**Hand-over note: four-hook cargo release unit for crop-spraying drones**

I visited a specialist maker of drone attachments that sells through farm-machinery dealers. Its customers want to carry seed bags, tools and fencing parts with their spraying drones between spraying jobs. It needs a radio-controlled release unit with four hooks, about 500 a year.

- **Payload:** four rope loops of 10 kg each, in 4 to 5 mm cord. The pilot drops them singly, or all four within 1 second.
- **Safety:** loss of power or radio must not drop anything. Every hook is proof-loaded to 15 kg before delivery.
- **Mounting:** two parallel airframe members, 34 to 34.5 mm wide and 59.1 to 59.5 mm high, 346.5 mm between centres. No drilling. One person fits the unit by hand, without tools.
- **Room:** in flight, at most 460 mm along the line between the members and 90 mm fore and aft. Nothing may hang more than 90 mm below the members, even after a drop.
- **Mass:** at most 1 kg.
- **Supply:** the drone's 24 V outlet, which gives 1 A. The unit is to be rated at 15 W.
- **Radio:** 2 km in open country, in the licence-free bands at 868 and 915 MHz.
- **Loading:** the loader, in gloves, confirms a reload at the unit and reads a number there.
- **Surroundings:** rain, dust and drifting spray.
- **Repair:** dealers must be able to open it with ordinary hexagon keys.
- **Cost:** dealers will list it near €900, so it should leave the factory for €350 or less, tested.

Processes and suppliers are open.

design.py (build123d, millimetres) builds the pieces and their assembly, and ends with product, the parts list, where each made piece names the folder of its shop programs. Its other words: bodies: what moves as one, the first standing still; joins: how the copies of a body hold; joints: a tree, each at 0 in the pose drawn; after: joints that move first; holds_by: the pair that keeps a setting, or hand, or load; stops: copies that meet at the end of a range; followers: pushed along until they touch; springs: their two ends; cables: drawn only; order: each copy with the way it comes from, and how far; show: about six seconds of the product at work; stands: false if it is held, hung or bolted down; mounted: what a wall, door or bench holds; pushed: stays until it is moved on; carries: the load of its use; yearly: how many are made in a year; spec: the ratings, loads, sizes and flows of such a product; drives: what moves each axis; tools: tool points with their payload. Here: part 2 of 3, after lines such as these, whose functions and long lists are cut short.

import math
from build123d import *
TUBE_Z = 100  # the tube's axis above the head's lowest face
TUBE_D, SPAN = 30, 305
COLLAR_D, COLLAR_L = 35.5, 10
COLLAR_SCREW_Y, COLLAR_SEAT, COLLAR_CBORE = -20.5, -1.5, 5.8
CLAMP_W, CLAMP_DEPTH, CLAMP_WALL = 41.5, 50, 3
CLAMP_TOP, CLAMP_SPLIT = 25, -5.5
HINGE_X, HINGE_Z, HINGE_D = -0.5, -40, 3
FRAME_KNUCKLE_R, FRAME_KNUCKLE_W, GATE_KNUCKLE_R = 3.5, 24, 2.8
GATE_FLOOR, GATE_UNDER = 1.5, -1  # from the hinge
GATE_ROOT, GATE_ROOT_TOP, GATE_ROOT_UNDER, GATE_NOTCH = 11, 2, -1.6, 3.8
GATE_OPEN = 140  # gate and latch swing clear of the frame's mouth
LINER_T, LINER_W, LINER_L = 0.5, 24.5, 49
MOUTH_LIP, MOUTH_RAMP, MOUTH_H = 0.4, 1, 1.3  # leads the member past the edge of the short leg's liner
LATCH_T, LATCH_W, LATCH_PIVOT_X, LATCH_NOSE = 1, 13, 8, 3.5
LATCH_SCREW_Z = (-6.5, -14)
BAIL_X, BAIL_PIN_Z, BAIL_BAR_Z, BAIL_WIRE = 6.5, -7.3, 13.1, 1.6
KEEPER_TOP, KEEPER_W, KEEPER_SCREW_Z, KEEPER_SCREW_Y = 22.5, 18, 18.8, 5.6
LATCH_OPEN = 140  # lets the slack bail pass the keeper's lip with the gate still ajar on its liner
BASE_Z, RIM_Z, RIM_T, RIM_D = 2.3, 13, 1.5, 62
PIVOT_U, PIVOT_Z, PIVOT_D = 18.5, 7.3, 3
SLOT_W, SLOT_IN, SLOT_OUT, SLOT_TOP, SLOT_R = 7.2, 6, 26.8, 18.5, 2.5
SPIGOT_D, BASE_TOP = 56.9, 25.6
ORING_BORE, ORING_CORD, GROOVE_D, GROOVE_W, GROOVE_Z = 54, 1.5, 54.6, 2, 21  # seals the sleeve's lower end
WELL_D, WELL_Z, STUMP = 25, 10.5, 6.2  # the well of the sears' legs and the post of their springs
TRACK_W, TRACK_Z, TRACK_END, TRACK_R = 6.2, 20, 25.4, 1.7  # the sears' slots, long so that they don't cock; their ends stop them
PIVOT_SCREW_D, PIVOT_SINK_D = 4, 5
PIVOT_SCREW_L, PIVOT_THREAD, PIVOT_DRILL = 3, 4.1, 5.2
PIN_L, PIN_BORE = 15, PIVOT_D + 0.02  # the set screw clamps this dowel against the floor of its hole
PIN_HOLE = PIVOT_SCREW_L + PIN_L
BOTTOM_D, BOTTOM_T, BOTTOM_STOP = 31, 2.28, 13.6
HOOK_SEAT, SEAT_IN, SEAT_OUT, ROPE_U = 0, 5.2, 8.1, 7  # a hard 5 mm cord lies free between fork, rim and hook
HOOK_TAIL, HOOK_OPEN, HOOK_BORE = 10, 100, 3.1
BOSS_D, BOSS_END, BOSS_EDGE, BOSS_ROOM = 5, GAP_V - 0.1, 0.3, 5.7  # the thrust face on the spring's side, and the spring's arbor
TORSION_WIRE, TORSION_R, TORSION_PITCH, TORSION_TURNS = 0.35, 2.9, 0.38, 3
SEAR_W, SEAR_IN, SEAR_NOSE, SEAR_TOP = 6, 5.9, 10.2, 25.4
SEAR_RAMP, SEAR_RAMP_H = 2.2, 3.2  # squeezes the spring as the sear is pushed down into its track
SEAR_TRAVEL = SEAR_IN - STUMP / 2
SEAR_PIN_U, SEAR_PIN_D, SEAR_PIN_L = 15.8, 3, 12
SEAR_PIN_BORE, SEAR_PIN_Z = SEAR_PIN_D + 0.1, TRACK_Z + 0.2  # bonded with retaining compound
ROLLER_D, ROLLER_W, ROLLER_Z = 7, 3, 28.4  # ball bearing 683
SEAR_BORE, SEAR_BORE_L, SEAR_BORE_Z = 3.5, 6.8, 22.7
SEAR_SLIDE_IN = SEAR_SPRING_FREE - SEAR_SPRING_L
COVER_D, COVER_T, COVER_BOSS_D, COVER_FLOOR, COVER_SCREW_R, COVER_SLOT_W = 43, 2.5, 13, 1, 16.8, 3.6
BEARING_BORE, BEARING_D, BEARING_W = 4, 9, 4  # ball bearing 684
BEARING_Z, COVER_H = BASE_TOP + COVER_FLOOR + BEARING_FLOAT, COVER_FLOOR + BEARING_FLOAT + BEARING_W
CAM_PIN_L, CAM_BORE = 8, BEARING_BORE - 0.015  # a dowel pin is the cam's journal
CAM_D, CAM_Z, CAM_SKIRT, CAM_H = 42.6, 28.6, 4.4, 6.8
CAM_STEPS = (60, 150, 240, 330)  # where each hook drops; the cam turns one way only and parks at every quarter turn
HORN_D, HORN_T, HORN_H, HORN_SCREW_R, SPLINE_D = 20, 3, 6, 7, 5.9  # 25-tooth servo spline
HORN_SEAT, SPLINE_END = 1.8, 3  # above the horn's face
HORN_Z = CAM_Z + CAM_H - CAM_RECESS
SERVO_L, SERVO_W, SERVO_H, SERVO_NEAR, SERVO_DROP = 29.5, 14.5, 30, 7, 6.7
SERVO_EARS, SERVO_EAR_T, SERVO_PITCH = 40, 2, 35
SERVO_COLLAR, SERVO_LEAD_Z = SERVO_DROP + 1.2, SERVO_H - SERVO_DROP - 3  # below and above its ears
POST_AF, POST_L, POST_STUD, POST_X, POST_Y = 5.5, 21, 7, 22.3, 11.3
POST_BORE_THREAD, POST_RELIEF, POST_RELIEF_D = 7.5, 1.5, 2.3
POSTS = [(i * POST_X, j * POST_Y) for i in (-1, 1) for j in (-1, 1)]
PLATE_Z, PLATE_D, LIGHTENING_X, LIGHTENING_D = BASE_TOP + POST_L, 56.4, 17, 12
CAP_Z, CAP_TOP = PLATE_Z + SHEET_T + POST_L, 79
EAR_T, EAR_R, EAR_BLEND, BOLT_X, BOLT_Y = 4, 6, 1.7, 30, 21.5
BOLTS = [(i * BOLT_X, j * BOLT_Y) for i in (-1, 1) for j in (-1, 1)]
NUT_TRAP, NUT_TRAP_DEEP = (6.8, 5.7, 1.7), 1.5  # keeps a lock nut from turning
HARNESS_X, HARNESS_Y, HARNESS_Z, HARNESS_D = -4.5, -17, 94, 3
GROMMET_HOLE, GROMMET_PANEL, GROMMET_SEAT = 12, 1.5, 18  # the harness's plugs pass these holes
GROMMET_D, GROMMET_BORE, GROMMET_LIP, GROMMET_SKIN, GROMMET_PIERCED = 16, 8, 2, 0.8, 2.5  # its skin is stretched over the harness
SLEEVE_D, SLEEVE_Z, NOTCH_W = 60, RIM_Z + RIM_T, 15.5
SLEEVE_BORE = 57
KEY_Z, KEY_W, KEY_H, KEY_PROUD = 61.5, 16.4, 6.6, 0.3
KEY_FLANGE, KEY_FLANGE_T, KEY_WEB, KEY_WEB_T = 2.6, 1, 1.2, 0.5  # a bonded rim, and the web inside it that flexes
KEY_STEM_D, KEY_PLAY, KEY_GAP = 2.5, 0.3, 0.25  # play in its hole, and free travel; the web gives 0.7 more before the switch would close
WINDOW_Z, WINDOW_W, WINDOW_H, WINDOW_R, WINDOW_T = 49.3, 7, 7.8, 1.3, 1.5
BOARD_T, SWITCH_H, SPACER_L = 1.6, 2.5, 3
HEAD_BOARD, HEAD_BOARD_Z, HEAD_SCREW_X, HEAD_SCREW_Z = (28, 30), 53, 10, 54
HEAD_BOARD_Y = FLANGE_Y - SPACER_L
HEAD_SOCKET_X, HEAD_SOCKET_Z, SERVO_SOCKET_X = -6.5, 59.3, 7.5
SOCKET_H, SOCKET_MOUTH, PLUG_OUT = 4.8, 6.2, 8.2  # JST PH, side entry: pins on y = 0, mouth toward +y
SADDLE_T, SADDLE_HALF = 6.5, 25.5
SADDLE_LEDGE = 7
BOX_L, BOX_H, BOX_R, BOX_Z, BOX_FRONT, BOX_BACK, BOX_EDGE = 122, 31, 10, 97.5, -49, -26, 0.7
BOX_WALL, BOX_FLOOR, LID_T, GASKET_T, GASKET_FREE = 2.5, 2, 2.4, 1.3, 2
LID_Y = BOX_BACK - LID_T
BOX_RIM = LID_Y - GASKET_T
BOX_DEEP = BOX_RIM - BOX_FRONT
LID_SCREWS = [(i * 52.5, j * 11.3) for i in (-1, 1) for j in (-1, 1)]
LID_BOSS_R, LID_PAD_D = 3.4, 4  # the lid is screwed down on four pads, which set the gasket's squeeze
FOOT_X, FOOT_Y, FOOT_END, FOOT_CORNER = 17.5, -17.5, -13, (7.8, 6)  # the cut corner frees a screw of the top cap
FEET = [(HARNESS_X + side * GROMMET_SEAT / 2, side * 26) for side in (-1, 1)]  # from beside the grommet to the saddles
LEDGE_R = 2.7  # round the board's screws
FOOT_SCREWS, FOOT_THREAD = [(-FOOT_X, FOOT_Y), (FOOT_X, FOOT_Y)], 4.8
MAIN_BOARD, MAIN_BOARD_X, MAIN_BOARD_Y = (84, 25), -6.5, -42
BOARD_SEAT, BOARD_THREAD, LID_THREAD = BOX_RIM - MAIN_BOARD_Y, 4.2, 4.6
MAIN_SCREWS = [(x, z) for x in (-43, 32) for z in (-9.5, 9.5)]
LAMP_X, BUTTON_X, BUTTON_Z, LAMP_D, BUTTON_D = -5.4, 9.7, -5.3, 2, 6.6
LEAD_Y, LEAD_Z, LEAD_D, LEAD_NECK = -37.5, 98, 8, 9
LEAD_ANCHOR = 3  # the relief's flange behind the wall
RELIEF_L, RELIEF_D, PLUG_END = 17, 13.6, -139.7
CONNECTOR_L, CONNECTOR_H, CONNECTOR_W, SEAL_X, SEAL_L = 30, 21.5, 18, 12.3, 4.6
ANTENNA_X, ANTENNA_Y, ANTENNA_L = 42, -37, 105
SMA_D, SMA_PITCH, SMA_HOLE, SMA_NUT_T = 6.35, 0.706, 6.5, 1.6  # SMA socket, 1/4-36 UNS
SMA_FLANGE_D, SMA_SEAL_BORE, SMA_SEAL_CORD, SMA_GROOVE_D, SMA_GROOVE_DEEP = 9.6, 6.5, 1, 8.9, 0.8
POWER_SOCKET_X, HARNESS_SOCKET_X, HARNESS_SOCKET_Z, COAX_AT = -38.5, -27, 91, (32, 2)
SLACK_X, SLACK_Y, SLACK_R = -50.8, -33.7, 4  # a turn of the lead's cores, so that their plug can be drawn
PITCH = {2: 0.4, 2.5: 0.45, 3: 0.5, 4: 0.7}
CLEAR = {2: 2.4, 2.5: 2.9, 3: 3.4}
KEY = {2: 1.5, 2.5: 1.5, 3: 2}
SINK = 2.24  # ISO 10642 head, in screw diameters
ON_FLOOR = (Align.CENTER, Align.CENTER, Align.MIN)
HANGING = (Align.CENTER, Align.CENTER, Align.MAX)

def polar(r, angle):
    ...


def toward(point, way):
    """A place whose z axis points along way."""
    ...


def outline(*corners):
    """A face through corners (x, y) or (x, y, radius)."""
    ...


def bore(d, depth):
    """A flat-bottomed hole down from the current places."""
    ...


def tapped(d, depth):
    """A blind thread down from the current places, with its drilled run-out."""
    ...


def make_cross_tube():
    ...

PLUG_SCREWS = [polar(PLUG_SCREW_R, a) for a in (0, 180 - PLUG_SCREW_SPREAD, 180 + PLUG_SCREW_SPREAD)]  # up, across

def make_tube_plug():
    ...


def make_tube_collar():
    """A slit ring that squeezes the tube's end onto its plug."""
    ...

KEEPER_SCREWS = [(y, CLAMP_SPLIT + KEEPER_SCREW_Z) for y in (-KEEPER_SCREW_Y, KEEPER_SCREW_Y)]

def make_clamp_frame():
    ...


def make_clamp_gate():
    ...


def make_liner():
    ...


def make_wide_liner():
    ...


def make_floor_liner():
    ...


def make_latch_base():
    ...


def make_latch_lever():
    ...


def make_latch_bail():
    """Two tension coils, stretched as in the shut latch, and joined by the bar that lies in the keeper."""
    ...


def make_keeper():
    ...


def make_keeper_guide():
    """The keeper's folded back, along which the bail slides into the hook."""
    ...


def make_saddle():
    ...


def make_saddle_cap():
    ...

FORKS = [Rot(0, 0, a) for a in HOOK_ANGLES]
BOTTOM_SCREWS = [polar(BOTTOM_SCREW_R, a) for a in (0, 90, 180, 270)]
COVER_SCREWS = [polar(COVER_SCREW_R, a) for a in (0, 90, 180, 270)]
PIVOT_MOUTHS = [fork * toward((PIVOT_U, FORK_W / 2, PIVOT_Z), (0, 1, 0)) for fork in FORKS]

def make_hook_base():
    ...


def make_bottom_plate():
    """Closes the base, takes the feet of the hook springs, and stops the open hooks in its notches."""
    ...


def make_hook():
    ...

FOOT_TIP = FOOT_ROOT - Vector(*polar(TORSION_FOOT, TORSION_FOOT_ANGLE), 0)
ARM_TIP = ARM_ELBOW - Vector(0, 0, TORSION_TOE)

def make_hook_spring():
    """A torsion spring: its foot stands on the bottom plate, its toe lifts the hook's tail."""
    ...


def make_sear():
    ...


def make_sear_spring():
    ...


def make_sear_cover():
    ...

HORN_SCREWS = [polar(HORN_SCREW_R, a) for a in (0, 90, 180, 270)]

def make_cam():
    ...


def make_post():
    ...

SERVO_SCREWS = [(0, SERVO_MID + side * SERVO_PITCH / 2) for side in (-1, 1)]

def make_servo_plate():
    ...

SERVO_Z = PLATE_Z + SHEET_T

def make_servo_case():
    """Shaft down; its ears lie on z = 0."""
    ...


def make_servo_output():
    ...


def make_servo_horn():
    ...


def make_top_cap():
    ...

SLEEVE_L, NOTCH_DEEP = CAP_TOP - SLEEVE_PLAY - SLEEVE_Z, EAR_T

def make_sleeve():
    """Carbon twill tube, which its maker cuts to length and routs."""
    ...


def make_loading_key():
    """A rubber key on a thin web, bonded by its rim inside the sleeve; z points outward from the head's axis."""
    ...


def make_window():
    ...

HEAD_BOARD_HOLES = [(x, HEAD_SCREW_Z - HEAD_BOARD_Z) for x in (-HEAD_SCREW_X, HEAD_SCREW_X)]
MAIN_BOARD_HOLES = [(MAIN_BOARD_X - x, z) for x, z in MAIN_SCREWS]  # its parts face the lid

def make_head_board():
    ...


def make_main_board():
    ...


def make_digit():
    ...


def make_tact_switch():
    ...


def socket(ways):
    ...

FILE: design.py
def wire_plug(ways):
    with BuildPart() as housing:
        with Locations((0, PLUG_OUT, SOCKET_H / 2)):
            Box(2 * ways + 0.94, PLUG_OUT - SOCKET_MOUTH + 4.8, 3.6, align=(Align.CENTER, Align.MAX, Align.CENTER))
            Box(2 * ways + 1.8, 0.8, 4.4, align=(Align.CENTER, Align.MAX, Align.CENTER))
        with Locations((0, SOCKET_MOUTH, SOCKET_H)):
            Box(1, 4.6, 1, align=(Align.CENTER, Align.MAX, Align.MAX))  # key
    return housing.part


# ================================================================ Control box: z runs from the rim to the front


def box_room():
    """The hollow of the box, round the bosses of the lid's screws."""
    x, z = LID_SCREWS[-1]
    wall, end = BOX_H / 2 - BOX_WALL, BOX_L / 2 - BOX_WALL
    quarter = [(end, z - LID_BOSS_R, SLOT_R), (x - LID_BOSS_R, z - LID_BOSS_R, 2.3), (x - LID_BOSS_R, wall, SLOT_R)]
    half = quarter + [(-x, z, r) for x, z, r in reversed(quarter)]
    return outline(*half, *[(x, -z, r) for x, z, r in reversed(half)])


def make_box_body():
    with BuildPart() as box:
        with BuildSketch():
            RectangleRounded(BOX_L, BOX_H, BOX_R)
        extrude(amount=BOX_DEEP)
        chamfer(box.faces().sort_by(Axis.Z)[-1].edges(), BOX_EDGE)
        with BuildSketch():
            add(box_room())
        extrude(amount=BOARD_SEAT, mode=Mode.SUBTRACT)
        with BuildSketch():
            add(box_well())
        extrude(amount=BOX_DEEP - BOX_FLOOR, mode=Mode.SUBTRACT)
        with Locations((-BOX_L / 2, LEAD_Z - BOX_Z, 0)):
            Box(4 * BOX_WALL, LEAD_NECK, BOX_RIM - LEAD_Y + LEAD_NECK / 2, align=ON_FLOOR, mode=Mode.SUBTRACT)
        with Locations((LAMP_X, BUTTON_Z)):
            Hole(LAMP_D / 2)
        with Locations((BUTTON_X, BUTTON_Z)):
            Hole(BUTTON_D / 2)
        with Locations(toward((ANTENNA_X, BOX_H / 2, BOX_RIM - ANTENNA_Y), (0, 1, 0))):
            bore(SMA_HOLE, BOX_WALL)
        with Locations(*LID_SCREWS):
            Cylinder(LID_PAD_D / 2, GASKET_T, align=HANGING)
        with Locations(*[toward((x, z, -GASKET_T), (0, 0, -1)) for x, z in LID_SCREWS]):
            tapped(2.5, LID_THREAD)
        with Locations(*[toward((x, z, BOARD_SEAT), (0, 0, -1)) for x, z in MAIN_SCREWS]):
            tapped(2, BOARD_THREAD)
    return box.part


def box_well():
    """The hollow under the board, between the ledges that carry it."""
    (left, _), (right, edge) = MAIN_SCREWS[0], MAIN_SCREWS[-1]
    wall, lip, end = BOX_H / 2 - BOX_WALL, edge - LEDGE_R, BOX_L / 2 - BOX_WALL
    half = [(-end, lip, SLOT_R), (left + LEDGE_R, lip, LEDGE_R), (left + LEDGE_R, wall, SLOT_R), (right - LEDGE_R, wall, SLOT_R), (right - LEDGE_R, lip, LEDGE_R), (end, lip, SLOT_R)]
    return outline(*half, *[(x, -z, r) for x, z, r in reversed(half)])


FOOT_Z = CAP_TOP - BOX_Z  # the feet's underside, from the box's middle
LID_GROMMET = (-HARNESS_X, HARNESS_Z - BOX_Z)
LID_FOOT_HOLES = [(-x, FOOT_Z, y - LID_Y) for x, y in FOOT_SCREWS]


def foot_plan(inner, outer):
    """A foot's outline on the plane of its underside, from the lid's inner face back to its toe."""
    (across, along), toe = FOOT_CORNER, FOOT_END - LID_Y
    return outline((-inner, 0), (-outer, 0), (-outer, toe - along, 1), (math.copysign(across, outer) - outer, toe, 1), (-inner, toe, 1))


def make_box_lid():
    """Cut from angle, so that its inner face, z = 0, is flat under the whole gasket; z runs back, along the feet that stand on the top cap."""
    with BuildPart() as lid:
        with BuildSketch():
            RectangleRounded(BOX_L, BOX_H, BOX_R)
            for inner, outer in FEET:
                with Locations((-(inner + outer) / 2, FOOT_Z / 2)):
                    Rectangle(abs(outer - inner), -FOOT_Z)
        extrude(amount=LID_T)
        with BuildSketch(Plane.XZ.offset(-FOOT_Z)):
            for foot in FEET:
                add(foot_plan(*foot))
        extrude(amount=-LID_T)
        with Locations(*[toward(hole, (0, -1, 0)) for hole in LID_FOOT_HOLES]):
            bore(CLEAR[3], LID_T)
        with Locations(*LID_SCREWS):
            Hole(CLEAR[2.5] / 2)
        with Locations((*LID_GROMMET, LID_T)):
            CounterBoreHole(GROMMET_HOLE / 2, GROMMET_SEAT / 2, LID_T - GROMMET_PANEL)
    return lid.part


def make_gasket():
    """Self-adhesive closed-cell EPDM foam, drawn as cut; the lid squeezes it to GASKET_T."""
    with BuildPart() as gasket:
        with BuildSketch():
            RectangleRounded(BOX_L, BOX_H, BOX_R)
            add(box_room(), mode=Mode.SUBTRACT)
            with Locations(*LID_SCREWS):
                Circle(LID_PAD_D / 2 + 0.1, mode=Mode.SUBTRACT)
        extrude(amount=GASKET_FREE)
    return gasket.part


BUTTON_STEM = MAIN_BOARD_Y - SWITCH_H - KEY_GAP - BOX_FRONT - BOX_FLOOR


def make_pairing_key():
    """A rubber key on a thin web, bonded by its rim behind the box's front."""
    with BuildPart() as key:
        Cylinder(BUTTON_D / 2 + KEY_FLANGE, KEY_FLANGE_T, align=HANGING)
        bore(BUTTON_D + 2 * KEY_WEB, KEY_FLANGE_T - KEY_WEB_T)
        with Locations((0, 0, -KEY_FLANGE_T)):
            Cylinder(BUTTON_D / 2 - KEY_PLAY, KEY_FLANGE_T + BOX_FLOOR + KEY_PROUD, align=ON_FLOOR)
        fillet(key.edges().sort_by(Axis.Z)[-1], 0.5)
        Cylinder(KEY_STEM_D / 2, BUTTON_STEM, align=HANGING)
    return key.part


def make_lead():
    """The aircraft lead with its moulded relief; z runs outward from the box's end."""
    length = -BOX_L / 2 - PLUG_END - CONNECTOR_L
    back, half = BOX_RIM - LEAD_Y, LID_SCREWS[-1][1] - LID_BOSS_R - 0.1
    with BuildPart() as lead:
        Cone(RELIEF_D / 2, RELIEF_D / 2 - 0.4, RELIEF_L, align=ON_FLOOR)
        for k in range(4):  # the slots that let it bend
            with Locations(*[Location((*polar(RELIEF_D / 2 + 0.6, a), 5 + 2.9 * k), a) for a in range(45 * (k % 2), 360, 90)]):
                Box(4, 7, 1.2, mode=Mode.SUBTRACT)
        Cylinder(LEAD_D / 2, length, align=ON_FLOOR)
        with Locations((0, back, 0)):
            Box(LEAD_NECK, back + LEAD_NECK / 2, BOX_WALL, align=(Align.CENTER, Align.MAX, Align.MAX))
        with Locations((0, back, -BOX_WALL)):
            Box(LEAD_NECK, BOX_DEEP - BOX_FLOOR - 1, LEAD_ANCHOR, align=(Align.CENTER, Align.MAX, Align.MAX))
        with BuildSketch(Plane.XZ.offset(-back)):
            with Locations((BOX_Z - LEAD_Z, -BOX_WALL)):
                add(outline((-half, 0, SLOT_R), (half, 0, SLOT_R), (half, -LEAD_ANCHOR), (-half, -LEAD_ANCHOR)))
        extrude(amount=BOARD_SEAT - 0.3)
    return lead.part


def connector_section(grow):
    with BuildSketch() as section:
        RectangleRounded(CONNECTOR_H + 2 * grow, CONNECTOR_W + 2 * grow, 7 + grow)
    return section.sketch


def make_aircraft_plug():
    """z runs from its mouth to the lead; the catch lies at -y."""
    with BuildPart() as plug:
        for grow, start, end in ((0, 0, SEAL_X), (-1.2, SEAL_X, SEAL_X + SEAL_L), (0, SEAL_X + SEAL_L, 20), (1.5, 20, 21.6), (-0.6, 21.6, 27.6), (1.5, 27.6, CONNECTOR_L)):
            with BuildSketch(Plane.XY.offset(start)):
                add(connector_section(grow))
            extrude(amount=end - start)
        chamfer(plug.faces().sort_by(Axis.Z)[0].edges(), 0.6)
        with Locations((0, -CONNECTOR_W / 2 - 0.6, SEAL_X + 1)):
            Box(5.4, 1.2, 14, align=(Align.CENTER, Align.MAX, Align.MIN))  # the catch
        with Locations((0, -CONNECTOR_W / 2 + 0.7, 20)):
            Box(9.4, 2.6, 8, align=(Align.CENTER, Align.MAX, Align.MIN))  # its thumb pad
        with Locations(*[toward((x, 0, 0), (0, 0, -1)) for x in (-4, 4)]):
            bore(4.5, 10)
    return plug.part


def make_plug_seal():
    with BuildPart() as seal:
        for k in range(5):  # three lips
            with BuildSketch(Plane.XY.offset(k * SEAL_L / 5)):
                add(connector_section(0.1 if k % 2 else 0.6))
                add(connector_section(-1.2), mode=Mode.SUBTRACT)
            extrude(amount=SEAL_L / 5)
    return seal.part


SMA_L = BOX_WALL + SMA_NUT_T + 5


def make_antenna():
    with BuildPart() as antenna:
        with BuildSketch(Plane.XZ):
            add(outline((0, 0), (4.2, 0), (4.2, 6.6), (4.6, 6.6, 0.3), (3.5, ANTENNA_L, 2.6), (0, ANTENNA_L)))
            with Locations((3.8, ANTENNA_L - 7.4), (3.8, ANTENNA_L - 9.2)):
                Rectangle(1.2, 0.7, mode=Mode.SUBTRACT)
        revolve(axis=Axis.Z)
        with Locations(toward((0, 0, 0), (0, 0, -1))):
            bore(SMA_D, 6)
    return antenna.part


def make_sma_jack():
    with BuildPart() as jack:
        Cylinder(SMA_FLANGE_D / 2, 1.5, align=HANGING)
        with BuildSketch():
            RegularPolygon(4, 6, major_radius=False)
        extrude(amount=-3)
        bore(SMA_GROOVE_D, SMA_GROOVE_DEEP)
        with Locations((0, 0, SMA_L)):
            Cylinder(SMA_D / 2, SMA_L + SMA_GROOVE_DEEP, align=HANGING)
        Cylinder(1.5, 5, align=HANGING)
    return jack.part


def make_sma_nut():
    with BuildPart() as nut:
        with BuildSketch():
            RegularPolygon(4, 6, major_radius=False)
            Circle(SMA_D / 2, mode=Mode.SUBTRACT)
        extrude(amount=SMA_NUT_T)
    return nut.part


# ================================================================ Standard parts
def ring(outside, inside, length):
    with BuildPart() as part:
        Cylinder(outside / 2, length, align=ON_FLOOR)
        Hole(inside / 2)
    return part.part


def dowel(d, length):
    with BuildPart() as pin:
        Cylinder(d / 2, length, align=ON_FLOOR)
        chamfer(pin.edges().filter_by(GeomType.CIRCLE), d / 10)
    return pin.part


def screw(kind, d, length):
    """Cap (ISO 4762), button (ISO 7380) or countersunk (ISO 10642) screw."""
    if kind == "cap":
        r = {2: 1.9, 3: 2.75}[d]
        head, key = [(d / 2, 0), (r, 0), (r, 0.9 * d), (0.9 * r, d), (0, d)], {2: 1.5, 3: 2.5}[d]
    elif kind == "button":
        r = {2.5: 2.35, 3: 2.85}[d]
        head, key = [(d / 2, 0), (r, 0), (r, 0.08 * d), (0.75 * r, 0.4 * d, d / 2), (0.45 * r, 0.55 * d), (0, 0.55 * d)], KEY[d]
    else:
        head, key = [(d / 2, -(SINK - 1) * d / 2), (SINK * d / 2, 0), (0, 0)], KEY[d]
    with BuildPart() as part:
        with BuildSketch(Plane.XZ):
            add(outline((0, -length), (0.39 * d, -length), (d / 2, 0.11 * d - length), *head))
        revolve(axis=Axis.Z)
        with BuildSketch(Plane.XY.offset(head[-1][1])):
            RegularPolygon(key / 2, 6, major_radius=False)
        extrude(amount=-0.42 * d, mode=Mode.SUBTRACT)
    return part.part


def set_screw(d, length):
    """ISO 4026, with a flat point."""
    with BuildPart() as part:
        Cylinder(d / 2, length, align=HANGING)
        chamfer(part.edges().sort_by(Axis.Z)[0], 0.12 * d)
        with BuildSketch():
            RegularPolygon(d / 4, 6, major_radius=False)
        extrude(amount=-0.4 * length, mode=Mode.SUBTRACT)
    return part.part


def make_lock_nut():
    with BuildPart() as nut:
        with BuildSketch():
            RegularPolygon(2.75, 6, major_radius=False)
        extrude(amount=2.4)
        with Locations((0, 0, 2.4)):
            Cone(2.6, 2.2, 1.6, align=ON_FLOOR)
        Hole(1.5)
    return nut.part


def o_ring(inside, cord):
    with BuildPart() as seal:
        Torus((inside + cord) / 2, cord / 2)
    return seal.part


def make_grommet():
    with BuildPart() as grommet:
        with Locations((0, 0, GROMMET_LIP / 2), (0, 0, -GROMMET_PANEL - GROMMET_LIP / 2)):
            Cylinder(GROMMET_D / 2, GROMMET_LIP)
        fillet(grommet.edges().filter_by(GeomType.CIRCLE), 0.4 * GROMMET_LIP)
        Cylinder(GROMMET_HOLE / 2, GROMMET_PANEL, align=HANGING)
        with Locations((0, 0, GROMMET_LIP - GROMMET_SKIN)):
            bore(GROMMET_BORE, GROMMET_PANEL + 2 * GROMMET_LIP)
        Hole(GROMMET_PIERCED / 2)
    return grommet.part


def make_light_pipe():
    with BuildPart() as pipe:
        Cylinder(LAMP_D / 2 - 0.03, MAIN_BOARD_Y - BOX_FRONT - 1.5, align=HANGING)
    return pipe.part


# ================================================================ Places
UP, DOWN, FRONT, BACK, OUT, IN = (0, 0, 1), (0, 0, -1), (0, -1, 0), (0, 1, 0), (1, 0, 0), (-1, 0, 0)
CLAMPS = [Rot(0, 0, a) * Pos(SPAN / 2, 0, TUBE_Z) for a in (0, 180)]
LATCHES = [clamp * Pos(CLAMP_W, 0, CLAMP_SPLIT) for clamp in CLAMPS]
PIVOTS = [fork * Pos(PIVOT_U, 0, PIVOT_Z) * Rot(90, 0, 0) for fork in FORKS]
TORSION_SEAT = Pos(0, 0, BOSS_END - TORSION_WIRE / 2 - 0.05)
ROLLERS = [fork * Pos(SEAR_PIN_U, 0, ROLLER_Z) for fork in FORKS]
ACROSS = Rot(90, 90, 0)  # a profile's x fore and aft, its y up, its z along the tube
FACING = Rot(90, 0, 0)  # z toward the front, y up
BOX = Pos(0, BOX_RIM, BOX_Z) * FACING
HEAD_PCB = Pos(0, HEAD_BOARD_Y, HEAD_BOARD_Z) * FACING
MAIN_PCB = Pos(MAIN_BOARD_X, MAIN_BOARD_Y, BOX_Z) * Rot(0, 0, 180) * FACING
LEAD = Plane((-BOX_L / 2, LEAD_Y, LEAD_Z), x_dir=UP, z_dir=IN).location
CONNECTOR = Plane((PLUG_END, LEAD_Y, LEAD_Z), x_dir=DOWN, z_dir=OUT).location
HEAD_SOCKETS = [Plane((x, HEAD_BOARD_Y, HEAD_SOCKET_Z), x_dir=IN, z_dir=BACK).location for x in (HEAD_SOCKET_X, SERVO_SOCKET_X)]
POWER_SOCKET = Plane((POWER_SOCKET_X, MAIN_BOARD_Y + BOARD_T, LEAD_Z), x_dir=DOWN, z_dir=BACK).location
HARNESS_SOCKET = Plane((HARNESS_SOCKET_X, MAIN_BOARD_Y + BOARD_T, HARNESS_SOCKET_Z), x_dir=UP, z_dir=BACK).location
SMA_Z = BOX_Z + BOX_H / 2
LINERS = [  # under the frame's top, in its short leg, in the gate's wall
    Pos(CLAMP_W / 2, 0, CLAMP_TOP - CLAMP_WALL - LINER_T),
    Pos(CLAMP_W - CLAMP_WALL, 0, CLAMP_SPLIT + MOUTH_H + 0.2 + LINER_W / 2) * Rot(0, -90, 0),
    Pos(CLAMP_W - CLAMP_WALL, 0, CLAMP_SPLIT - 0.2 - LINER_W / 2) * Rot(0, -90, 0),
]
FLOOR_LINER = Pos(HINGE_X + GATE_ROOT + 0.2 + LINER_W / 2, 0, HINGE_Z + GATE_FLOOR)

if __name__ == "__main__":
    frame, gate, pad, wide_pad = make_clamp_frame(), make_clamp_gate(), make_liner(), make_wide_liner()
    tube_plug, collar, saddle, saddle_cap = make_tube_plug(), make_tube_collar(), make_saddle(), make_saddle_cap()
    latch_base, lever, bail, keeper = make_latch_base(), make_latch_lever(), make_latch_bail(), make_keeper()
    keeper_guide, floor_pad, wave_washer = make_keeper_guide(), make_floor_liner(), ring(7, 3.2, 0.5)
    hook, hook_spring, sear, sear_spring = make_hook(), make_hook_spring(), make_sear(), make_sear_spring()
    hook_pin, pivot_screw = dowel(PIVOT_D, PIN_L), set_screw(PIVOT_SCREW_D, PIVOT_SCREW_L)
    roller_inner, roller_outer = ring(4.3, SEAR_PIN_D, ROLLER_W), ring(ROLLER_D, 4.6, ROLLER_W)
    post, lock_nut, grommet, switch = make_post(), make_lock_nut(), make_grommet(), make_tact_switch()
    gate_pin, sear_pin, spacer = dowel(HINGE_D, CLAMP_DEPTH), dowel(SEAR_PIN_D, SEAR_PIN_L), ring(4, 2.2, SPACER_L)
    cap_3x6, cap_3x35, cap_2x4, cap_2x5, cap_2x8 = screw("cap", 3, 6), screw("cap", 3, 35), screw("cap", 2, 4), screw("cap", 2, 5), screw("cap", 2, 8)
    button_3x4, button_3x5, button_3x6 = screw("button", 3, 4), screw("button", 3, 5), screw("button", 3, 6)
    button_25x5, button_25x6 = screw("button", 2.5, 5), screw("button", 2.5, 6)
    sunk_25x6, sunk_25x8, sunk_3x8, sunk_3x16 = screw("sunk", 2.5, 6), screw("sunk", 2.5, 8), screw("sunk", 3, 8), screw("sunk", 3, 16)
    collars = [Pos(x, 0, TUBE_Z) * ACROSS for x in (SPAN / 2 - COLLAR_L, -SPAN / 2)]
    saddles = [Pos(x - SADDLE_T / 2, 0, TUBE_Z) * ACROSS for x in (BOLT_X, -BOLT_X)]
    assembly = Compound(children=[
        Pos(0, 0, 0) * make_hook_base(),  # Hook base-1
        Pos(0, 0, GROOVE_Z + GROOVE_W / 2) * o_ring(ORING_BORE, ORING_CORD),  # O ring-1
        *[pivot * hook for pivot in PIVOTS],  # Hook
        *[pivot * TORSION_SEAT * hook_spring for pivot in PIVOTS],  # Hook spring
        *[mouth * Pos(0, 0, -PIN_HOLE) * hook_pin for mouth in PIVOT_MOUTHS],  # Hook pin
        *[mouth * pivot_screw for mouth in PIVOT_MOUTHS],  # Pivot screw
        Pos(0, 0, BASE_Z - BOTTOM_T) * make_bottom_plate(),  # Bottom plate-1
        *[toward((x, y, BASE_Z - BOTTOM_T), DOWN) * sunk_25x6 for x, y in BOTTOM_SCREWS],  # Bottom screw
        *[fork * FACING * sear for fork in FORKS],  # Sear
        *[fork * Pos(SEAR_PIN_U, 0, SEAR_PIN_Z) * sear_pin for fork in FORKS],  # Sear pin
        *[fork * toward((STUMP / 2, 0, SEAR_BORE_Z), OUT) * sear_spring for fork in FORKS],  # Sear spring
        Pos(0, 0, BASE_TOP) * make_sear_cover(),  # Sear cover-1
        *[Pos(x, y, BASE_TOP + COVER_T) * sunk_25x8 for x, y in COVER_SCREWS],  # Cover screw
        *[place * roller_inner for place in ROLLERS],  # Roller inner
        *[place * roller_outer for place in ROLLERS],  # Roller outer
        Pos(0, 0, BEARING_Z) * ring(BEARING_D, 5.96, BEARING_W),  # Bearing outer-1
        Pos(0, 0, BEARING_Z) * ring(5.6, BEARING_BORE, BEARING_W),  # Bearing inner-1
        Pos(0, 0, CAM_Z) * make_cam(),  # Cam-1
        Pos(0, 0, HORN_Z - CAM_PIN_L) * dowel(BEARING_BORE, CAM_PIN_L),  # Cam pin-1
        *[toward((x, y, CAM_Z + CAM_SKIRT), DOWN) * button_25x5 for x, y in HORN_SCREWS],  # Cam screw
        Pos(0, 0, HORN_Z) * make_servo_horn(),  # Servo horn-1
        toward((0, 0, HORN_Z + HORN_SEAT), DOWN) * button_3x5,  # Horn screw-1
        Pos(0, 0, HORN_Z + SPLINE_END) * make_servo_output(),  # Servo output-1
        Pos(0, 0, SERVO_Z) * make_servo_case(),  # Servo case-1
        *[Pos(x, y, SERVO_Z + SERVO_EAR_T) * cap_2x4 for x, y in SERVO_SCREWS],  # Servo screw
        Pos(0, 0, PLATE_Z) * make_servo_plate(),  # Servo plate-1
        *[Pos(x, y, z) * post for z in (BASE_TOP, SERVO_Z) for x, y in POSTS],  # Post
        HEAD_PCB * make_head_board(),  # Head board-1
        *[HEAD_PCB * Pos(x, y, -SPACER_L) * spacer for x, y in HEAD_BOARD_HOLES],  # Spacer
        *[HEAD_PCB * Pos(x, y, BOARD_T) * cap_2x8 for x, y in HEAD_BOARD_HOLES],  # Head board screw
        HEAD_PCB * Pos(0, WINDOW_Z - HEAD_BOARD_Z, BOARD_T) * make_digit(),  # Digit-1
        HEAD_PCB * Pos(0, KEY_Z - HEAD_BOARD_Z, BOARD_T) * switch,  # Tact switch-1
        Pos(BUTTON_X, MAIN_BOARD_Y, BOX_Z + BUTTON_Z) * FACING * switch,  # Tact switch-2
        *[place * socket(4) for place in (HEAD_SOCKETS[0], HARNESS_SOCKET)],  # Harness socket
        *[place * wire_plug(4) for place in (HEAD_SOCKETS[0], HARNESS_SOCKET)],  # Harness plug
        HEAD_SOCKETS[1] * socket(3),  # Servo socket-1
        HEAD_SOCKETS[1] * wire_plug(3),  # Servo plug-1
        POWER_SOCKET * socket(2),  # Power socket-1
        POWER_SOCKET * wire_plug(2),  # Power plug-1
        Pos(0, 0, SLEEVE_Z) * make_sleeve(),  # Sleeve-1
        Pos(0, 0, KEY_Z) * FACING * make_loading_key(),  # Loading key-1
        Pos(0, -SLEEVE_BORE / 2 + 0.1, WINDOW_Z) * FACING * make_window(),  # Window-1
        Pos(0, 0, CAP_Z) * make_top_cap(),  # Top cap-1
        *[Pos(x, y, CAP_TOP) * sunk_3x16 for x, y in POSTS],  # Cap screw
        Pos(HARNESS_X, HARNESS_Y, CAP_TOP) * grommet,  # Grommet-1
        toward((HARNESS_X, LID_Y + GROMMET_PANEL, HARNESS_Z), BACK) * grommet,  # Grommet-2
        BOX * make_box_body(),  # Box body-1
        BOX * Pos(0, 0, -GASKET_T) * make_gasket(),  # Gasket-1
        Pos(0, LID_Y, BOX_Z) * Rot(0, 0, 180) * FACING * make_box_lid(),  # Box lid-1
        *[toward((x, BOX_BACK, BOX_Z + z), BACK) * button_25x6 for x, z in LID_SCREWS],  # Lid screw
        *[Pos(x, y, CAP_TOP + LID_T) * button_3x6 for x, y in FOOT_SCREWS],  # Foot screw
        MAIN_PCB * make_main_board(),  # Main board-1
        *[MAIN_PCB * Pos(x, y, BOARD_T) * cap_2x5 for x, y in MAIN_BOARD_HOLES],  # Main board screw
        BOX * Pos(BUTTON_X, BUTTON_Z, BOX_DEEP - BOX_FLOOR) * make_pairing_key(),  # Pairing key-1
        BOX * Pos(LAMP_X, BUTTON_Z, BOX_DEEP) * make_light_pipe(),  # Light pipe-1
        LEAD * make_lead(),  # Lead-1
        CONNECTOR * make_aircraft_plug(),  # Aircraft plug-1
        CONNECTOR * Pos(0, 0, SEAL_X) * make_plug_seal(),  # Plug seal-1
        Pos(ANTENNA_X, ANTENNA_Y, SMA_Z - BOX_WALL) * make_sma_jack(),  # SMA jack-1
        Pos(ANTENNA_X, ANTENNA_Y, SMA_Z - BOX_WALL - SMA_GROOVE_DEEP / 2) * o_ring(SMA_SEAL_BORE, SMA_SEAL_CORD),  # SMA seal-1
        Pos(ANTENNA_X, ANTENNA_Y, SMA_Z) * make_sma_nut(),  # SMA nut-1
        Pos(ANTENNA_X, ANTENNA_Y, SMA_Z + SMA_NUT_T) * make_antenna(),  # Antenna-1
        *[place * saddle for place in saddles],  # Saddle
        *[place * saddle_cap for place in saddles],  # Saddle cap
        *[Pos(x, y, TUBE_Z + SADDLE_LEDGE) * cap_3x35 for x, y in BOLTS],  # Saddle bolt
        *[Plane((x, y, CAP_TOP - EAR_T + NUT_TRAP_DEEP), (x, y, 0), DOWN).location * lock_nut for x, y in BOLTS],  # Lock nut
        Pos(0, 0, TUBE_Z) * ACROSS * make_cross_tube(),  # Cross tube-1
        *[place * collar for place in collars],  # Tube collar
        *[place * toward((COLLAR_SCREW_Y, COLLAR_SEAT, COLLAR_L / 2), BACK) * cap_3x6 for place in collars],  # Collar screw
        *[clamp * Rot(0, -90, 0) * tube_plug for clamp in CLAMPS],  # Tube plug
        *[clamp * toward((CLAMP_WALL, y, z), OUT) * sunk_3x8 for clamp in CLAMPS for z, y in PLUG_SCREWS],  # Plug screw
        *[clamp * frame for clamp in CLAMPS],  # Clamp frame
        *[clamp * Pos(HINGE_X, 0, HINGE_Z) * gate for clamp in CLAMPS],  # Clamp gate
        *[clamp * toward((HINGE_X, -CLAMP_DEPTH / 2, HINGE_Z), BACK) * gate_pin for clamp in CLAMPS],  # Gate pin
        *[clamp * toward((HINGE_X, FRAME_KNUCKLE_W / 2, HINGE_Z), BACK) * wave_washer for clamp in CLAMPS],  # Gate washer
        *[clamp * place * pad for clamp in CLAMPS for place in LINERS],  # Liner
        *[clamp * FLOOR_LINER * floor_pad for clamp in CLAMPS],  # Floor liner
        *[clamp * Pos(CLAMP_WALL, 0, CLAMP_SPLIT - 3) * Rot(0, 90, 0) * wide_pad for clamp in CLAMPS],  # Wide liner
        *[latch * latch_base for latch in LATCHES],  # Latch base
        *[latch * lever for latch in LATCHES],  # Latch lever
        *[latch * bail for latch in LATCHES],  # Latch bail
        *[latch * keeper for latch in LATCHES],  # Keeper
        *[latch * keeper_guide for latch in LATCHES],  # Keeper guide
        *[latch * toward((LATCH_T, 0, z), OUT) * button_3x4 for latch in LATCHES for z in LATCH_SCREW_Z],  # Latch screw
        *[latch * toward((LATCH_T, y, KEEPER_SCREW_Z), OUT) * button_3x4 for latch in LATCHES for y, _ in KEEPER_SCREWS],  # Keeper screw
    ])


# ================================================================ The product
def copies(name, *numbers):
    return [f"{name}-{n}" for n in numbers]


def point(place, *xyz):
    return [round(v, 3) for v in (place * Pos(*xyz)).position]


def way(place, *xyz):
    return [round(v, 4) for v in (place * Pos(*xyz)).position - place.position]


def made(name, material, finish, **more):
    return {name: {"folder": name.lower().replace(" ", "_"), "material": material, "finish": finish, **more}}


def bought(name, what, material, finish, grams, **more):
    return {name: {"bought": what, "material": material, "finish": finish, "grams": grams, **more}}


def standard(name, what, finish="blackened steel"):
    return {name: {"bought": what, "material": "stainless steel 304", "finish": finish}}


def thread(male, d, start, end, pitch=None):
    return {"male": male, "d": d, "pitch": pitch or PITCH[d], "from": list(start), "to": list(end)}


def put(names, start=None, travel=30, **more):
    return {"put": [names] if isinstance(names, str) else names, **({"from": list(start), "travel": travel} if start else {}), **more}


FOUR, TWO = (1, 2, 3, 4), (1, 2)
SIDES = ((1, "right", CLAMPS[0], LATCHES[0]), (2, "left", CLAMPS[1], LATCHES[1]))
ALU, HARD_ALU, SHEET_ALU, HARD_STEEL = "aluminium 6061-T6", "aluminium 7075-T6", "aluminium 5052-H32", "stainless steel 420"
BLACK, BRIGHT = "#1b1b1d anodised", "stainless steel"
SERVO = "serial bus servo mid-size 33 g, steel gears, IP67, turns on and on, 360 deg magnetic encoder, 7.4 V 2 A, 1.2 N m"
ROLLER = "ball bearing S683-2RS, 3 x 7 x 3, stainless, sealed"
LATCH = "spring toggle latch 36 x 27, stainless, 25 N/mm, 400 N"
CATCH = "catch plate for spring toggle latch, stainless, 400 N"
AIRCRAFT_LEAD = "aircraft power lead 2 x 0.22 mm2 (AWG 24), 24 V 2 A, with moulded relief and sealed plug"

SMA_LEAD = "SMA bulkhead jack, with O-ring groove, on a U.FL coaxial lead"

product = {
    "name": "Four-hook cargo release unit for a crop-spraying drone",
    "yearly": 500,
    "pieces": {
        **made("Hook base", HARD_ALU, "aluminium"),
        **made("Hook", HARD_STEEL, BRIGHT),
        **made("Hook spring", "stainless spring steel 301", BRIGHT, flexible=True),
        **made("Bottom plate", "stainless steel 304", BRIGHT),
        **made("Sear", HARD_STEEL, BRIGHT),
        **made("Sear spring", "stainless steel 304", BRIGHT),
        **made("Sear cover", HARD_ALU, "aluminium"),
        **made("Cam", HARD_STEEL, BRIGHT),
        **made("Servo plate", SHEET_ALU, "aluminium"),
        **made("Post", HARD_ALU, "aluminium", threads=[thread(True, 3, (0, 0, -POST_RELIEF), (0, 0, -POST_STUD)), thread(False, 3, (0, 0, POST_L), (0, 0, POST_L - POST_BORE_THREAD))]),
        **made("Head board", "FR4", "green"),
        **made("Main board", "FR4", "green"),
        **made("Loading key", "rubber EPDM", "black rubber"),
        **made("Pairing key", "rubber EPDM", "black rubber"),
        **made("Window", "acrylic", "clear"),
        **made("Top cap", ALU, BLACK),
        **made("Box body", ALU, BLACK),
        **made("Box lid", ALU, BLACK),
        **made("Gasket", "foam", "black rubber"),
        **made("Saddle", ALU, BLACK),
        **made("Saddle cap", ALU, BLACK),
        **made("Tube collar", ALU, BLACK),
        **made("Tube plug", ALU, "aluminium"),
        **made("Clamp frame", ALU, BLACK),
        **made("Clamp gate", ALU, BLACK),
        **made("Liner", "rubber EPDM", "#454545 rubber"),
        **made("Wide liner", "rubber EPDM", "#454545 rubber"),
        **made("Floor liner", "rubber EPDM", "#454545 rubber"),
        **bought("Cross tube", "carbon fibre tube 30 x 27, woven, 305 long", "carbon fibre", "#1d1d1f plastic", 64),
        **bought("Sleeve", f"carbon fibre tube 60 x 57, twill, {SLEEVE_L:g} long, routed by its maker", "carbon fibre", "#303032 plastic", 26),
        **bought("Servo case", SERVO, "aluminium", "black plastic", 31.5),
        **bought("Servo output", SERVO, "steel", "steel", 1.5, threads=[thread(False, 3, (0, 0, 0), (0, 0, 5.5))]),
        **bought("Servo horn", "round servo horn 20 mm, 25 teeth, 4 x M2.5", "aluminium", "aluminium", 2.6, threads=[thread(False, 2.5, (x, y, 0), (x, y, HORN_T)) for x, y in HORN_SCREWS]),
        **bought("Latch base", LATCH, "stainless steel 304", BRIGHT, 2.5),
        **bought("Latch lever", LATCH, "stainless steel 304", BRIGHT, 4.5),
        **bought("Latch bail", LATCH, "stainless spring steel 301", BRIGHT, 3, flexible=True),
        **bought("Keeper", CATCH, "stainless steel 304", BRIGHT, 1.6),
        **bought("Keeper guide", CATCH, "stainless steel 304", BRIGHT, 0.5),
        **bought("Lead", AIRCRAFT_LEAD, "TPE", "black rubber", 9),
        **bought("Aircraft plug", AIRCRAFT_LEAD, "PA6", "white plastic", 10),
        **bought("Plug seal", AIRCRAFT_LEAD, "silicone", "#8f9fe0 rubber", 0.5),
        **bought("Antenna", "whip antenna 868 to 915 MHz, 105 mm, SMA plug", "TPE", "black plastic", 9, threads=[thread(False, SMA_D, (0, 0, 0), (0, 0, 6), SMA_PITCH)]),
        **bought("SMA jack", SMA_LEAD, "brass", "brass", 3, threads=[thread(True, SMA_D, (0, 0, SMA_L), (0, 0, 0), SMA_PITCH)]),
        **bought("SMA nut", "SMA panel nut 1/4-36", "brass", "black paint", 0.3, threads=[thread(False, SMA_D, (0, 0, 0), (0, 0, SMA_NUT_T), SMA_PITCH)]),
        **bought("Digit", "seven-segment LED digit KCSC02-105, 2 V 5 mA", "PC", "light grey plastic", 0.3),
        **bought("Tact switch", "tactile switch PTS810, surface mount, 4 N, 16 V 50 mA", "PA6", "grey plastic", 0.1),
        **{k: v for name, ways in (("Harness", 4), ("Servo", 3), ("Power", 2)) for k, v in {
            **bought(f"{name} socket", f"JST PH socket, {ways} ways, side entry, 2 A", "PA6", "white plastic", 0.3),
            **bought(f"{name} plug", f"JST PH plug, {ways} ways, 2 A", "PA6", "white plastic", 0.2)}.items()},
        **bought("Light pipe", "light pipe 2 x 5.5", "PC", "clear", 0.02),
        **bought("Grommet", "rubber grommet, blind, for a 12 mm hole, 12 x 8, 1.5 mm panel", "rubber", "black rubber", 0.96, flexible=True),
        **bought("Spacer", "round spacer M2 x 3, bore 2.2, outside 4, nylon", "PA6", "white plastic", 0.03),
        **bought("Sear pin", f"hardened dowel pin {SEAR_PIN_D} m6 x {SEAR_PIN_L}, stainless", HARD_STEEL, BRIGHT, 0.65),
        **bought("Hook pin", f"hardened dowel pin {PIVOT_D} m6 x {PIN_L}, stainless", HARD_STEEL, BRIGHT, 0.81),
        **bought("Roller outer", ROLLER, HARD_STEEL, BRIGHT, 0.33),
        **bought("Roller inner", ROLLER, HARD_STEEL, BRIGHT, 0.12),
        "Bearing outer": {"bought": "BEARING 684"},
        "Bearing inner": {"bought": "BEARING 684"},
        "O ring": {"bought": f"ORING {ORING_BORE}x{ORING_CORD}"},
        "SMA seal": {"bought": f"ORING {SMA_SEAL_BORE}x{SMA_SEAL_CORD}"},
        **standard("Cam pin", f"ISO2338 {BEARING_BORE}x{CAM_PIN_L}", BRIGHT),
        **standard("Gate pin", f"ISO2338 {HINGE_D}x{CLAMP_DEPTH}", BRIGHT),
        **standard("Gate washer", f"DIN137 M{HINGE_D}"),
        **standard("Pivot screw", f"ISO4026 M{PIVOT_SCREW_D}x{PIVOT_SCREW_L}"),
        **standard("Bottom screw", "ISO10642 M2.5x6", BRIGHT),
        **standard("Cover screw", "ISO10642 M2.5x8", BRIGHT),
        **standard("Cam screw", "ISO7380 M2.5x5", BRIGHT),
        **standard("Horn screw", "ISO7380 M3x5", BRIGHT),
        **standard("Servo screw", "ISO4762 M2x4", BRIGHT),
        **standard("Head board screw", "ISO4762 M2x8", BRIGHT),
        **standard("Main board screw", "ISO4762 M2x5", BRIGHT),
        **standard("Cap screw", "ISO10642 M3x16"),
        **standard("Lid screw", "ISO7380 M2.5x6"),
        **standard("Foot screw", "ISO7380 M3x6"),
        **standard("Saddle bolt", "ISO4762 M3x35"),
        **standard("Lock nut", "ISO10511 M3"),
        **standard("Collar screw", "ISO4762 M3x6"),
        **standard("Plug screw", "ISO10642 M3x8", BRIGHT),
        **standard("Latch screw", "ISO7380 M3x4", BRIGHT),
        **standard("Keeper screw", "ISO7380 M3x4", BRIGHT),
    },
    "bodies": {
        "frame": ["Hook base-1"],
        "cam": ["Cam-1", "Cam pin-1", "Servo horn-1", "Horn screw-1", "Servo output-1", "Bearing inner-1", *copies("Cam screw", *FOUR)],
        **{f"sear {n}": [f"Sear-{n}", f"Sear pin-{n}", f"Roller inner-{n}"] for n in FOUR},
        **{f"roller {n}": [f"Roller outer-{n}"] for n in FOUR},
        **{f"hook {n}": [f"Hook-{n}"] for n in FOUR},
        **{f"{side} gate": [f"Clamp gate-{n}", f"Latch base-{n}", f"Liner-{3 * n}", f"Floor liner-{n}", *copies("Latch screw", 2 * n - 1, 2 * n)] for n, side, *_ in SIDES},
        **{f"{side} lever": [f"Latch lever-{n}"] for n, side, *_ in SIDES},
        **{f"{side} bail": [f"Latch bail-{n}"] for n, side, *_ in SIDES},
    },
    # Screws and posts are set with medium threadlocker, and the heads of the top cap's screws are bedded in sealant; the saddle bolts have lock nuts.
    # Torques: saddle bolts 0.9 N m, posts and other M3 0.5, collar and pivot screws 0.4.
    # Sears, pivots and the cam's labyrinth are packed with waterproof low-temperature grease; the bearings are stainless and sealed.
    "joins": [
        *[[f"Sear pin-{n}", f"Sear-{n}", "glue"] for n in FOUR],
        *[[f"Roller inner-{n}", f"Sear pin-{n}", "press"] for n in FOUR],
        ["Cam pin-1", "Cam-1", "press"],
        ["Bearing inner-1", "Cam pin-1", "press"],
        ["Digit-1", "Head board-1", "solder"],
        *[[f"{name}-1", "Head board-1", "solder"] for name in ("Tact switch", "Harness socket", "Servo socket")],
        *[[name, "Main board-1", "solder"] for name in ("Tact switch-2", "Harness socket-2", "Power socket-1")],
        *[[f"{name} plug-{n}", f"{name} socket-{n}", "press"] for name, n in (("Harness", 1), ("Harness", 2), ("Servo", 1), ("Power", 1))],  # a friction latch
        ["Sleeve-1", "Top cap-1", "glue"],  # polyurethane sealant all round, under the notches; both lift off as one
        ["Loading key-1", "Sleeve-1", "glue"],
        ["Window-1", "Sleeve-1", "glue"],
        ["Gasket-1", "Box lid-1", "glue"],
        ["Pairing key-1", "Box body-1", "glue"],
        ["Light pipe-1", "Box body-1", "glue"],
        ["Lead-1", "Box body-1", "glue"],  # its neck is bedded in silicone sealant
        *[join for n in TWO for join in (
            [f"Tube plug-{n}", "Cross tube-1", "glue"],
            [f"Tube collar-{n}", "Cross tube-1", "clamp"],
            *[[f"{half}-{n}", "Cross tube-1", "glue"] for half in ("Saddle", "Saddle cap")],  # epoxy, which also keeps aluminium and carbon apart
            [f"Gate pin-{n}", f"Clamp frame-{n}", "press"],
            [f"Keeper guide-{n}", f"Keeper-{n}", "weld"],  # both are one folded catch plate as bought
            *[[pad, f"Clamp frame-{n}", "glue"] for pad in (f"Wide liner-{n}", *copies("Liner", 3 * n - 2, 3 * n - 1))],
            *[[pad, f"Clamp gate-{n}", "glue"] for pad in (f"Liner-{3 * n}", f"Floor liner-{n}")])],
    ],
    "joints": [
        {"name": "cam", "type": "hinge", "on": "frame", "moves": "cam", "at": [0, 0, CAM_Z], "axis": UP},
        *[{"name": f"sear {n}", "type": "slide", "on": "frame", "moves": f"sear {n}", "at": point(fork, SEAR_PIN_U, 0, SEAR_BORE_Z), "axis": way(fork, *IN), "range": [0, SEAR_TRAVEL]}
          for n, fork in zip(FOUR, FORKS)],
        *[{"name": f"roller {n}", "type": "hinge", "on": f"sear {n}", "moves": f"roller {n}", "at": point(place, 0, 0, ROLLER_W / 2), "axis": UP} for n, place in zip(FOUR, ROLLERS)],
        *[{"name": f"hook {n}", "type": "hinge", "on": "frame", "moves": f"hook {n}", "at": point(fork, PIVOT_U, 0, PIVOT_Z), "axis": way(fork, *BACK), "range": [0, HOOK_OPEN],
           "after": {"cam": step}, "holds_by": [f"Hook-{n}", f"Sear-{n}"]} for n, fork, step in zip(FOUR, FORKS, CAM_STEPS)],
        *[joint for n, side, clamp, latch in SIDES for joint in (
            {"name": f"{side} gate", "type": "hinge", "on": "frame", "moves": f"{side} gate", "at": point(clamp, HINGE_X, 0, HINGE_Z), "axis": way(clamp, *BACK), "range": [0, GATE_OPEN],
             "after": {f"{side} latch": LATCH_OPEN}, "holds_by": [f"Gate washer-{n}", f"Clamp gate-{n}"]},
            # The bail's coils pull the lever onto its stop, 1.5 mm past centre; it takes 6 N at the tab to lift it
            {"name": f"{side} latch", "type": "hinge", "on": f"{side} gate", "moves": f"{side} lever", "at": point(latch, LATCH_PIVOT_X, 0, 0), "axis": way(latch, *FRONT), "range": [0, LATCH_OPEN], "holds_by": [f"Latch bail-{n}", f"Keeper-{n}"]},
            {"name": f"{side} bail", "type": "hinge", "on": f"{side} lever", "moves": f"{side} bail", "at": point(latch, BAIL_X, 0, BAIL_PIN_Z), "axis": way(latch, *BACK), "range": [0, LATCH_OPEN]})],
    ],
    "followers": [
        *[{"joint": f"sear {n}", "between": [f"Roller outer-{n}", "Cam-1"], "toward": -1} for n in FOUR],
        *[{"joint": f"{side} bail", "between": [f"Latch bail-{n}", f"Keeper guide-{n}"], "pushed": True} for n, side, *_ in SIDES],
    ],
    "stops": [
        *[{"joint": f"sear {n}", "at": at, "between": [f"Sear-{n}", "Hook base-1"]} for n in FOUR for at in (0, SEAR_TRAVEL)],
        *[{"joint": f"hook {n}", "at": HOOK_OPEN, "between": [f"Hook-{n}", "Bottom plate-1"]} for n in FOUR],
        *[{"joint": f"{side} gate", "at": at, "between": [f"Clamp gate-{n}", f"Clamp frame-{n}"]} for n, side, *_ in SIDES for at in (0, GATE_OPEN)],
        *[{"joint": f"{side} latch", "at": 0, "between": [f"Latch lever-{n}", f"Clamp gate-{n}"]} for n, side, *_ in SIDES],
    ],
    "springs": [
        *[{"copy": f"Sear spring-{n}", "from": ["frame", point(fork, STUMP / 2, 0, SEAR_BORE_Z)], "to": [f"sear {n}", point(fork, SEAR_IN + SEAR_BORE_L, 0, SEAR_BORE_Z)]} for n, fork in zip(FOUR, FORKS)],
        *[{"copy": f"Hook spring-{n}", "from": ["frame", point(pivot * TORSION_SEAT, *FOOT_TIP)], "to": [f"hook {n}", point(pivot * TORSION_SEAT, *ARM_TIP)]} for n, pivot in zip(FOUR, PIVOTS)],
    ],
    # 10 kg puts 76 N on a sear. Its roller climbs a 13 degree ramp: 0.1 N m when greased; 75 N and 0.25 N m when all is dry, at friction 0.4; 0.8 N m at 0.6.
    # The cam trips one sear at a time, also when all four drop in one sweep, and comes home by going on round: it never passes back over a loaded hook.
    # Within 12 degrees of a park no sear is drawn. The encoder's zero is stored with the rigging pin in, whichever way horn and cam were fitted.
    "drives": [{"joint": "cam", "by": ["Servo case-1", "Servo output-1"], "rated": 0.4, "peak": 0.9, "speed": 500, "brake": False}],  # peak at the limit of 1.5 A
    "tools": [{"on": f"Hook-{n}", "at": point(pivot, ROPE_U, HOOK_SEAT, 0), "payload_kg": 10} for n, pivot in zip(FOUR, PIVOTS)],
    # Rails: 24 V 1 A from the aircraft, by the lead to J1 of the main board, behind a 2 A fuse, a reverse diode and a surge diode;
    #   7.4 V 3 A from the main board's converter, through a shunt and a cut-out switch, by the harness to the head board;
    #   3.3 V 0.15 A on each board from its own regulator.
    # Servo: 7.4 V, 2 A at stall, by its own lead to J2 of the head board, whose controller limits it to 1.5 A, commands it and reads its encoder on one serial wire.
    # Digit and loading key: on the head board. Lamp and pairing key: on the main board. Antenna: coaxial lead from the radio module.
    # Stop: the main board opens the cut-out switch on a stall of 0.5 s. Without power or signal a parked cam leaves the sears engaged.
    #   A loaded sear stays where the cam leaves it, so a step once begun is always finished, and a cam found off its park is reported to the pilot.
    "cables": [
        *[{"d": 1.2, "finish": colour, "through": [
            ["frame", point(LEAD, 2.4 * side, SLACK_Y - SLACK_R - LEAD_Y, -BOX_WALL - LEAD_ANCHOR), OUT],
            *[["frame", [SLACK_X + x, SLACK_Y + y, LEAD_Z + side * (2.4 - 0.35 * k)], (-y, x, 0)] for k in range(4) for x, y in [polar(SLACK_R, 90 * k - 90)]],
            ["frame", [SLACK_X, SLACK_Y - SLACK_R, LEAD_Z + side], OUT],
            ["frame", point(POWER_SOCKET, -side, PLUG_OUT, SOCKET_H / 2), OUT]]} for side, colour in ((1, "red plastic"), (-1, "black plastic"))],
        {"d": HARNESS_D, "finish": "black rubber", "through": [  # its loop in the box lets the box and the top cap come off with the plugs in
            ["frame", point(HARNESS_SOCKET, 0, PLUG_OUT, SOCKET_H / 2), OUT],
            ["frame", [-2, -36.5, BOX_Z - 10], OUT],
            *[["frame", [17 + x, -35, BOX_Z + z], (-z, 0, x)] for x, z in (polar(10, a) for a in (-90, 0, 90))],
            ["frame", [3, -37, BOX_Z + 2], (-0.7, 0, -0.7)],
            ["frame", [HARNESS_X, BOX_BACK, HARNESS_Z], BACK],
            ["frame", [HARNESS_X, HARNESS_Y, HARNESS_Z + BOX_BACK - HARNESS_Y], DOWN],
            ["frame", [HARNESS_X, HARNESS_Y, CAP_TOP], DOWN],
            ["frame", point(HEAD_SOCKETS[0], 0, PLUG_OUT, SOCKET_H / 2), DOWN]]},
        *[{"d": 1.1, "finish": colour, "through": [
            ["frame", [1.2 * k, -SERVO_NEAR - 0.7, SERVO_Z + SERVO_LEAD_Z], FRONT],
            ["frame", [SERVO_SOCKET_X / 2 + 1.6 * k, -14.5, CAP_TOP - 6.5], (0.5, -0.85, 0.15)],
            ["frame", point(HEAD_SOCKETS[1], -2 * k, PLUG_OUT, SOCKET_H / 2), DOWN]]} for k, colour in ((-1, "orange plastic"), (0, "red plastic"), (1, "brown plastic"))],
        {"d": 1.1, "finish": "grey plastic", "through": [
            ["frame", [ANTENNA_X, ANTENNA_Y, SMA_Z - BOX_WALL - 5], DOWN],
            ["frame", [COAX_AT[0], MAIN_BOARD_Y + BOARD_T + 1.5, BOX_Z + COAX_AT[1]], IN]]},
    ],
    "order": [
        put("Hook base-1"),
        put("O ring-1", UP, 10),
        *[step for n, fork in zip(FOUR, FORKS) for step in (
            {"group": f"hook {n}", "steps": [put(f"Hook-{n}"), put(f"Hook spring-{n}", way(fork, *FRONT), 10)]},
            put(f"@hook {n}", DOWN, 20),
            put(f"Hook pin-{n}", way(fork, *BACK), 20),
            put(f"Pivot screw-{n}", way(fork, *BACK), 10))],
        put("Bottom plate-1", DOWN, 10),
        put(copies("Bottom screw", *FOUR), DOWN, 10),
        *[step for n, fork in zip(FOUR, FORKS) for step in (
            {"group": f"sear {n}", "steps": [put(f"Sear-{n}"), put(f"Sear pin-{n}", UP, 10), put(f"Sear spring-{n}", way(fork, *IN), 10)]},
            {"put": [f"@sear {n}"], "path": [[0, 0, BASE_TOP - TRACK_Z - SEAR_RAMP_H], way(fork, SEAR_SLIDE_IN, 0, SEAR_SLIDE_IN * SEAR_RAMP_H / SEAR_RAMP), [0, 0, 15]]})],
        put("Sear cover-1", UP, 15),
        put(copies("Cover screw", *FOUR), UP, 15),
        *[put([f"Roller inner-{n}", f"Roller outer-{n}"], UP, 10) for n in FOUR],  # pressed down to a shim on the cover
        put(copies("Post", *FOUR), UP, 15),
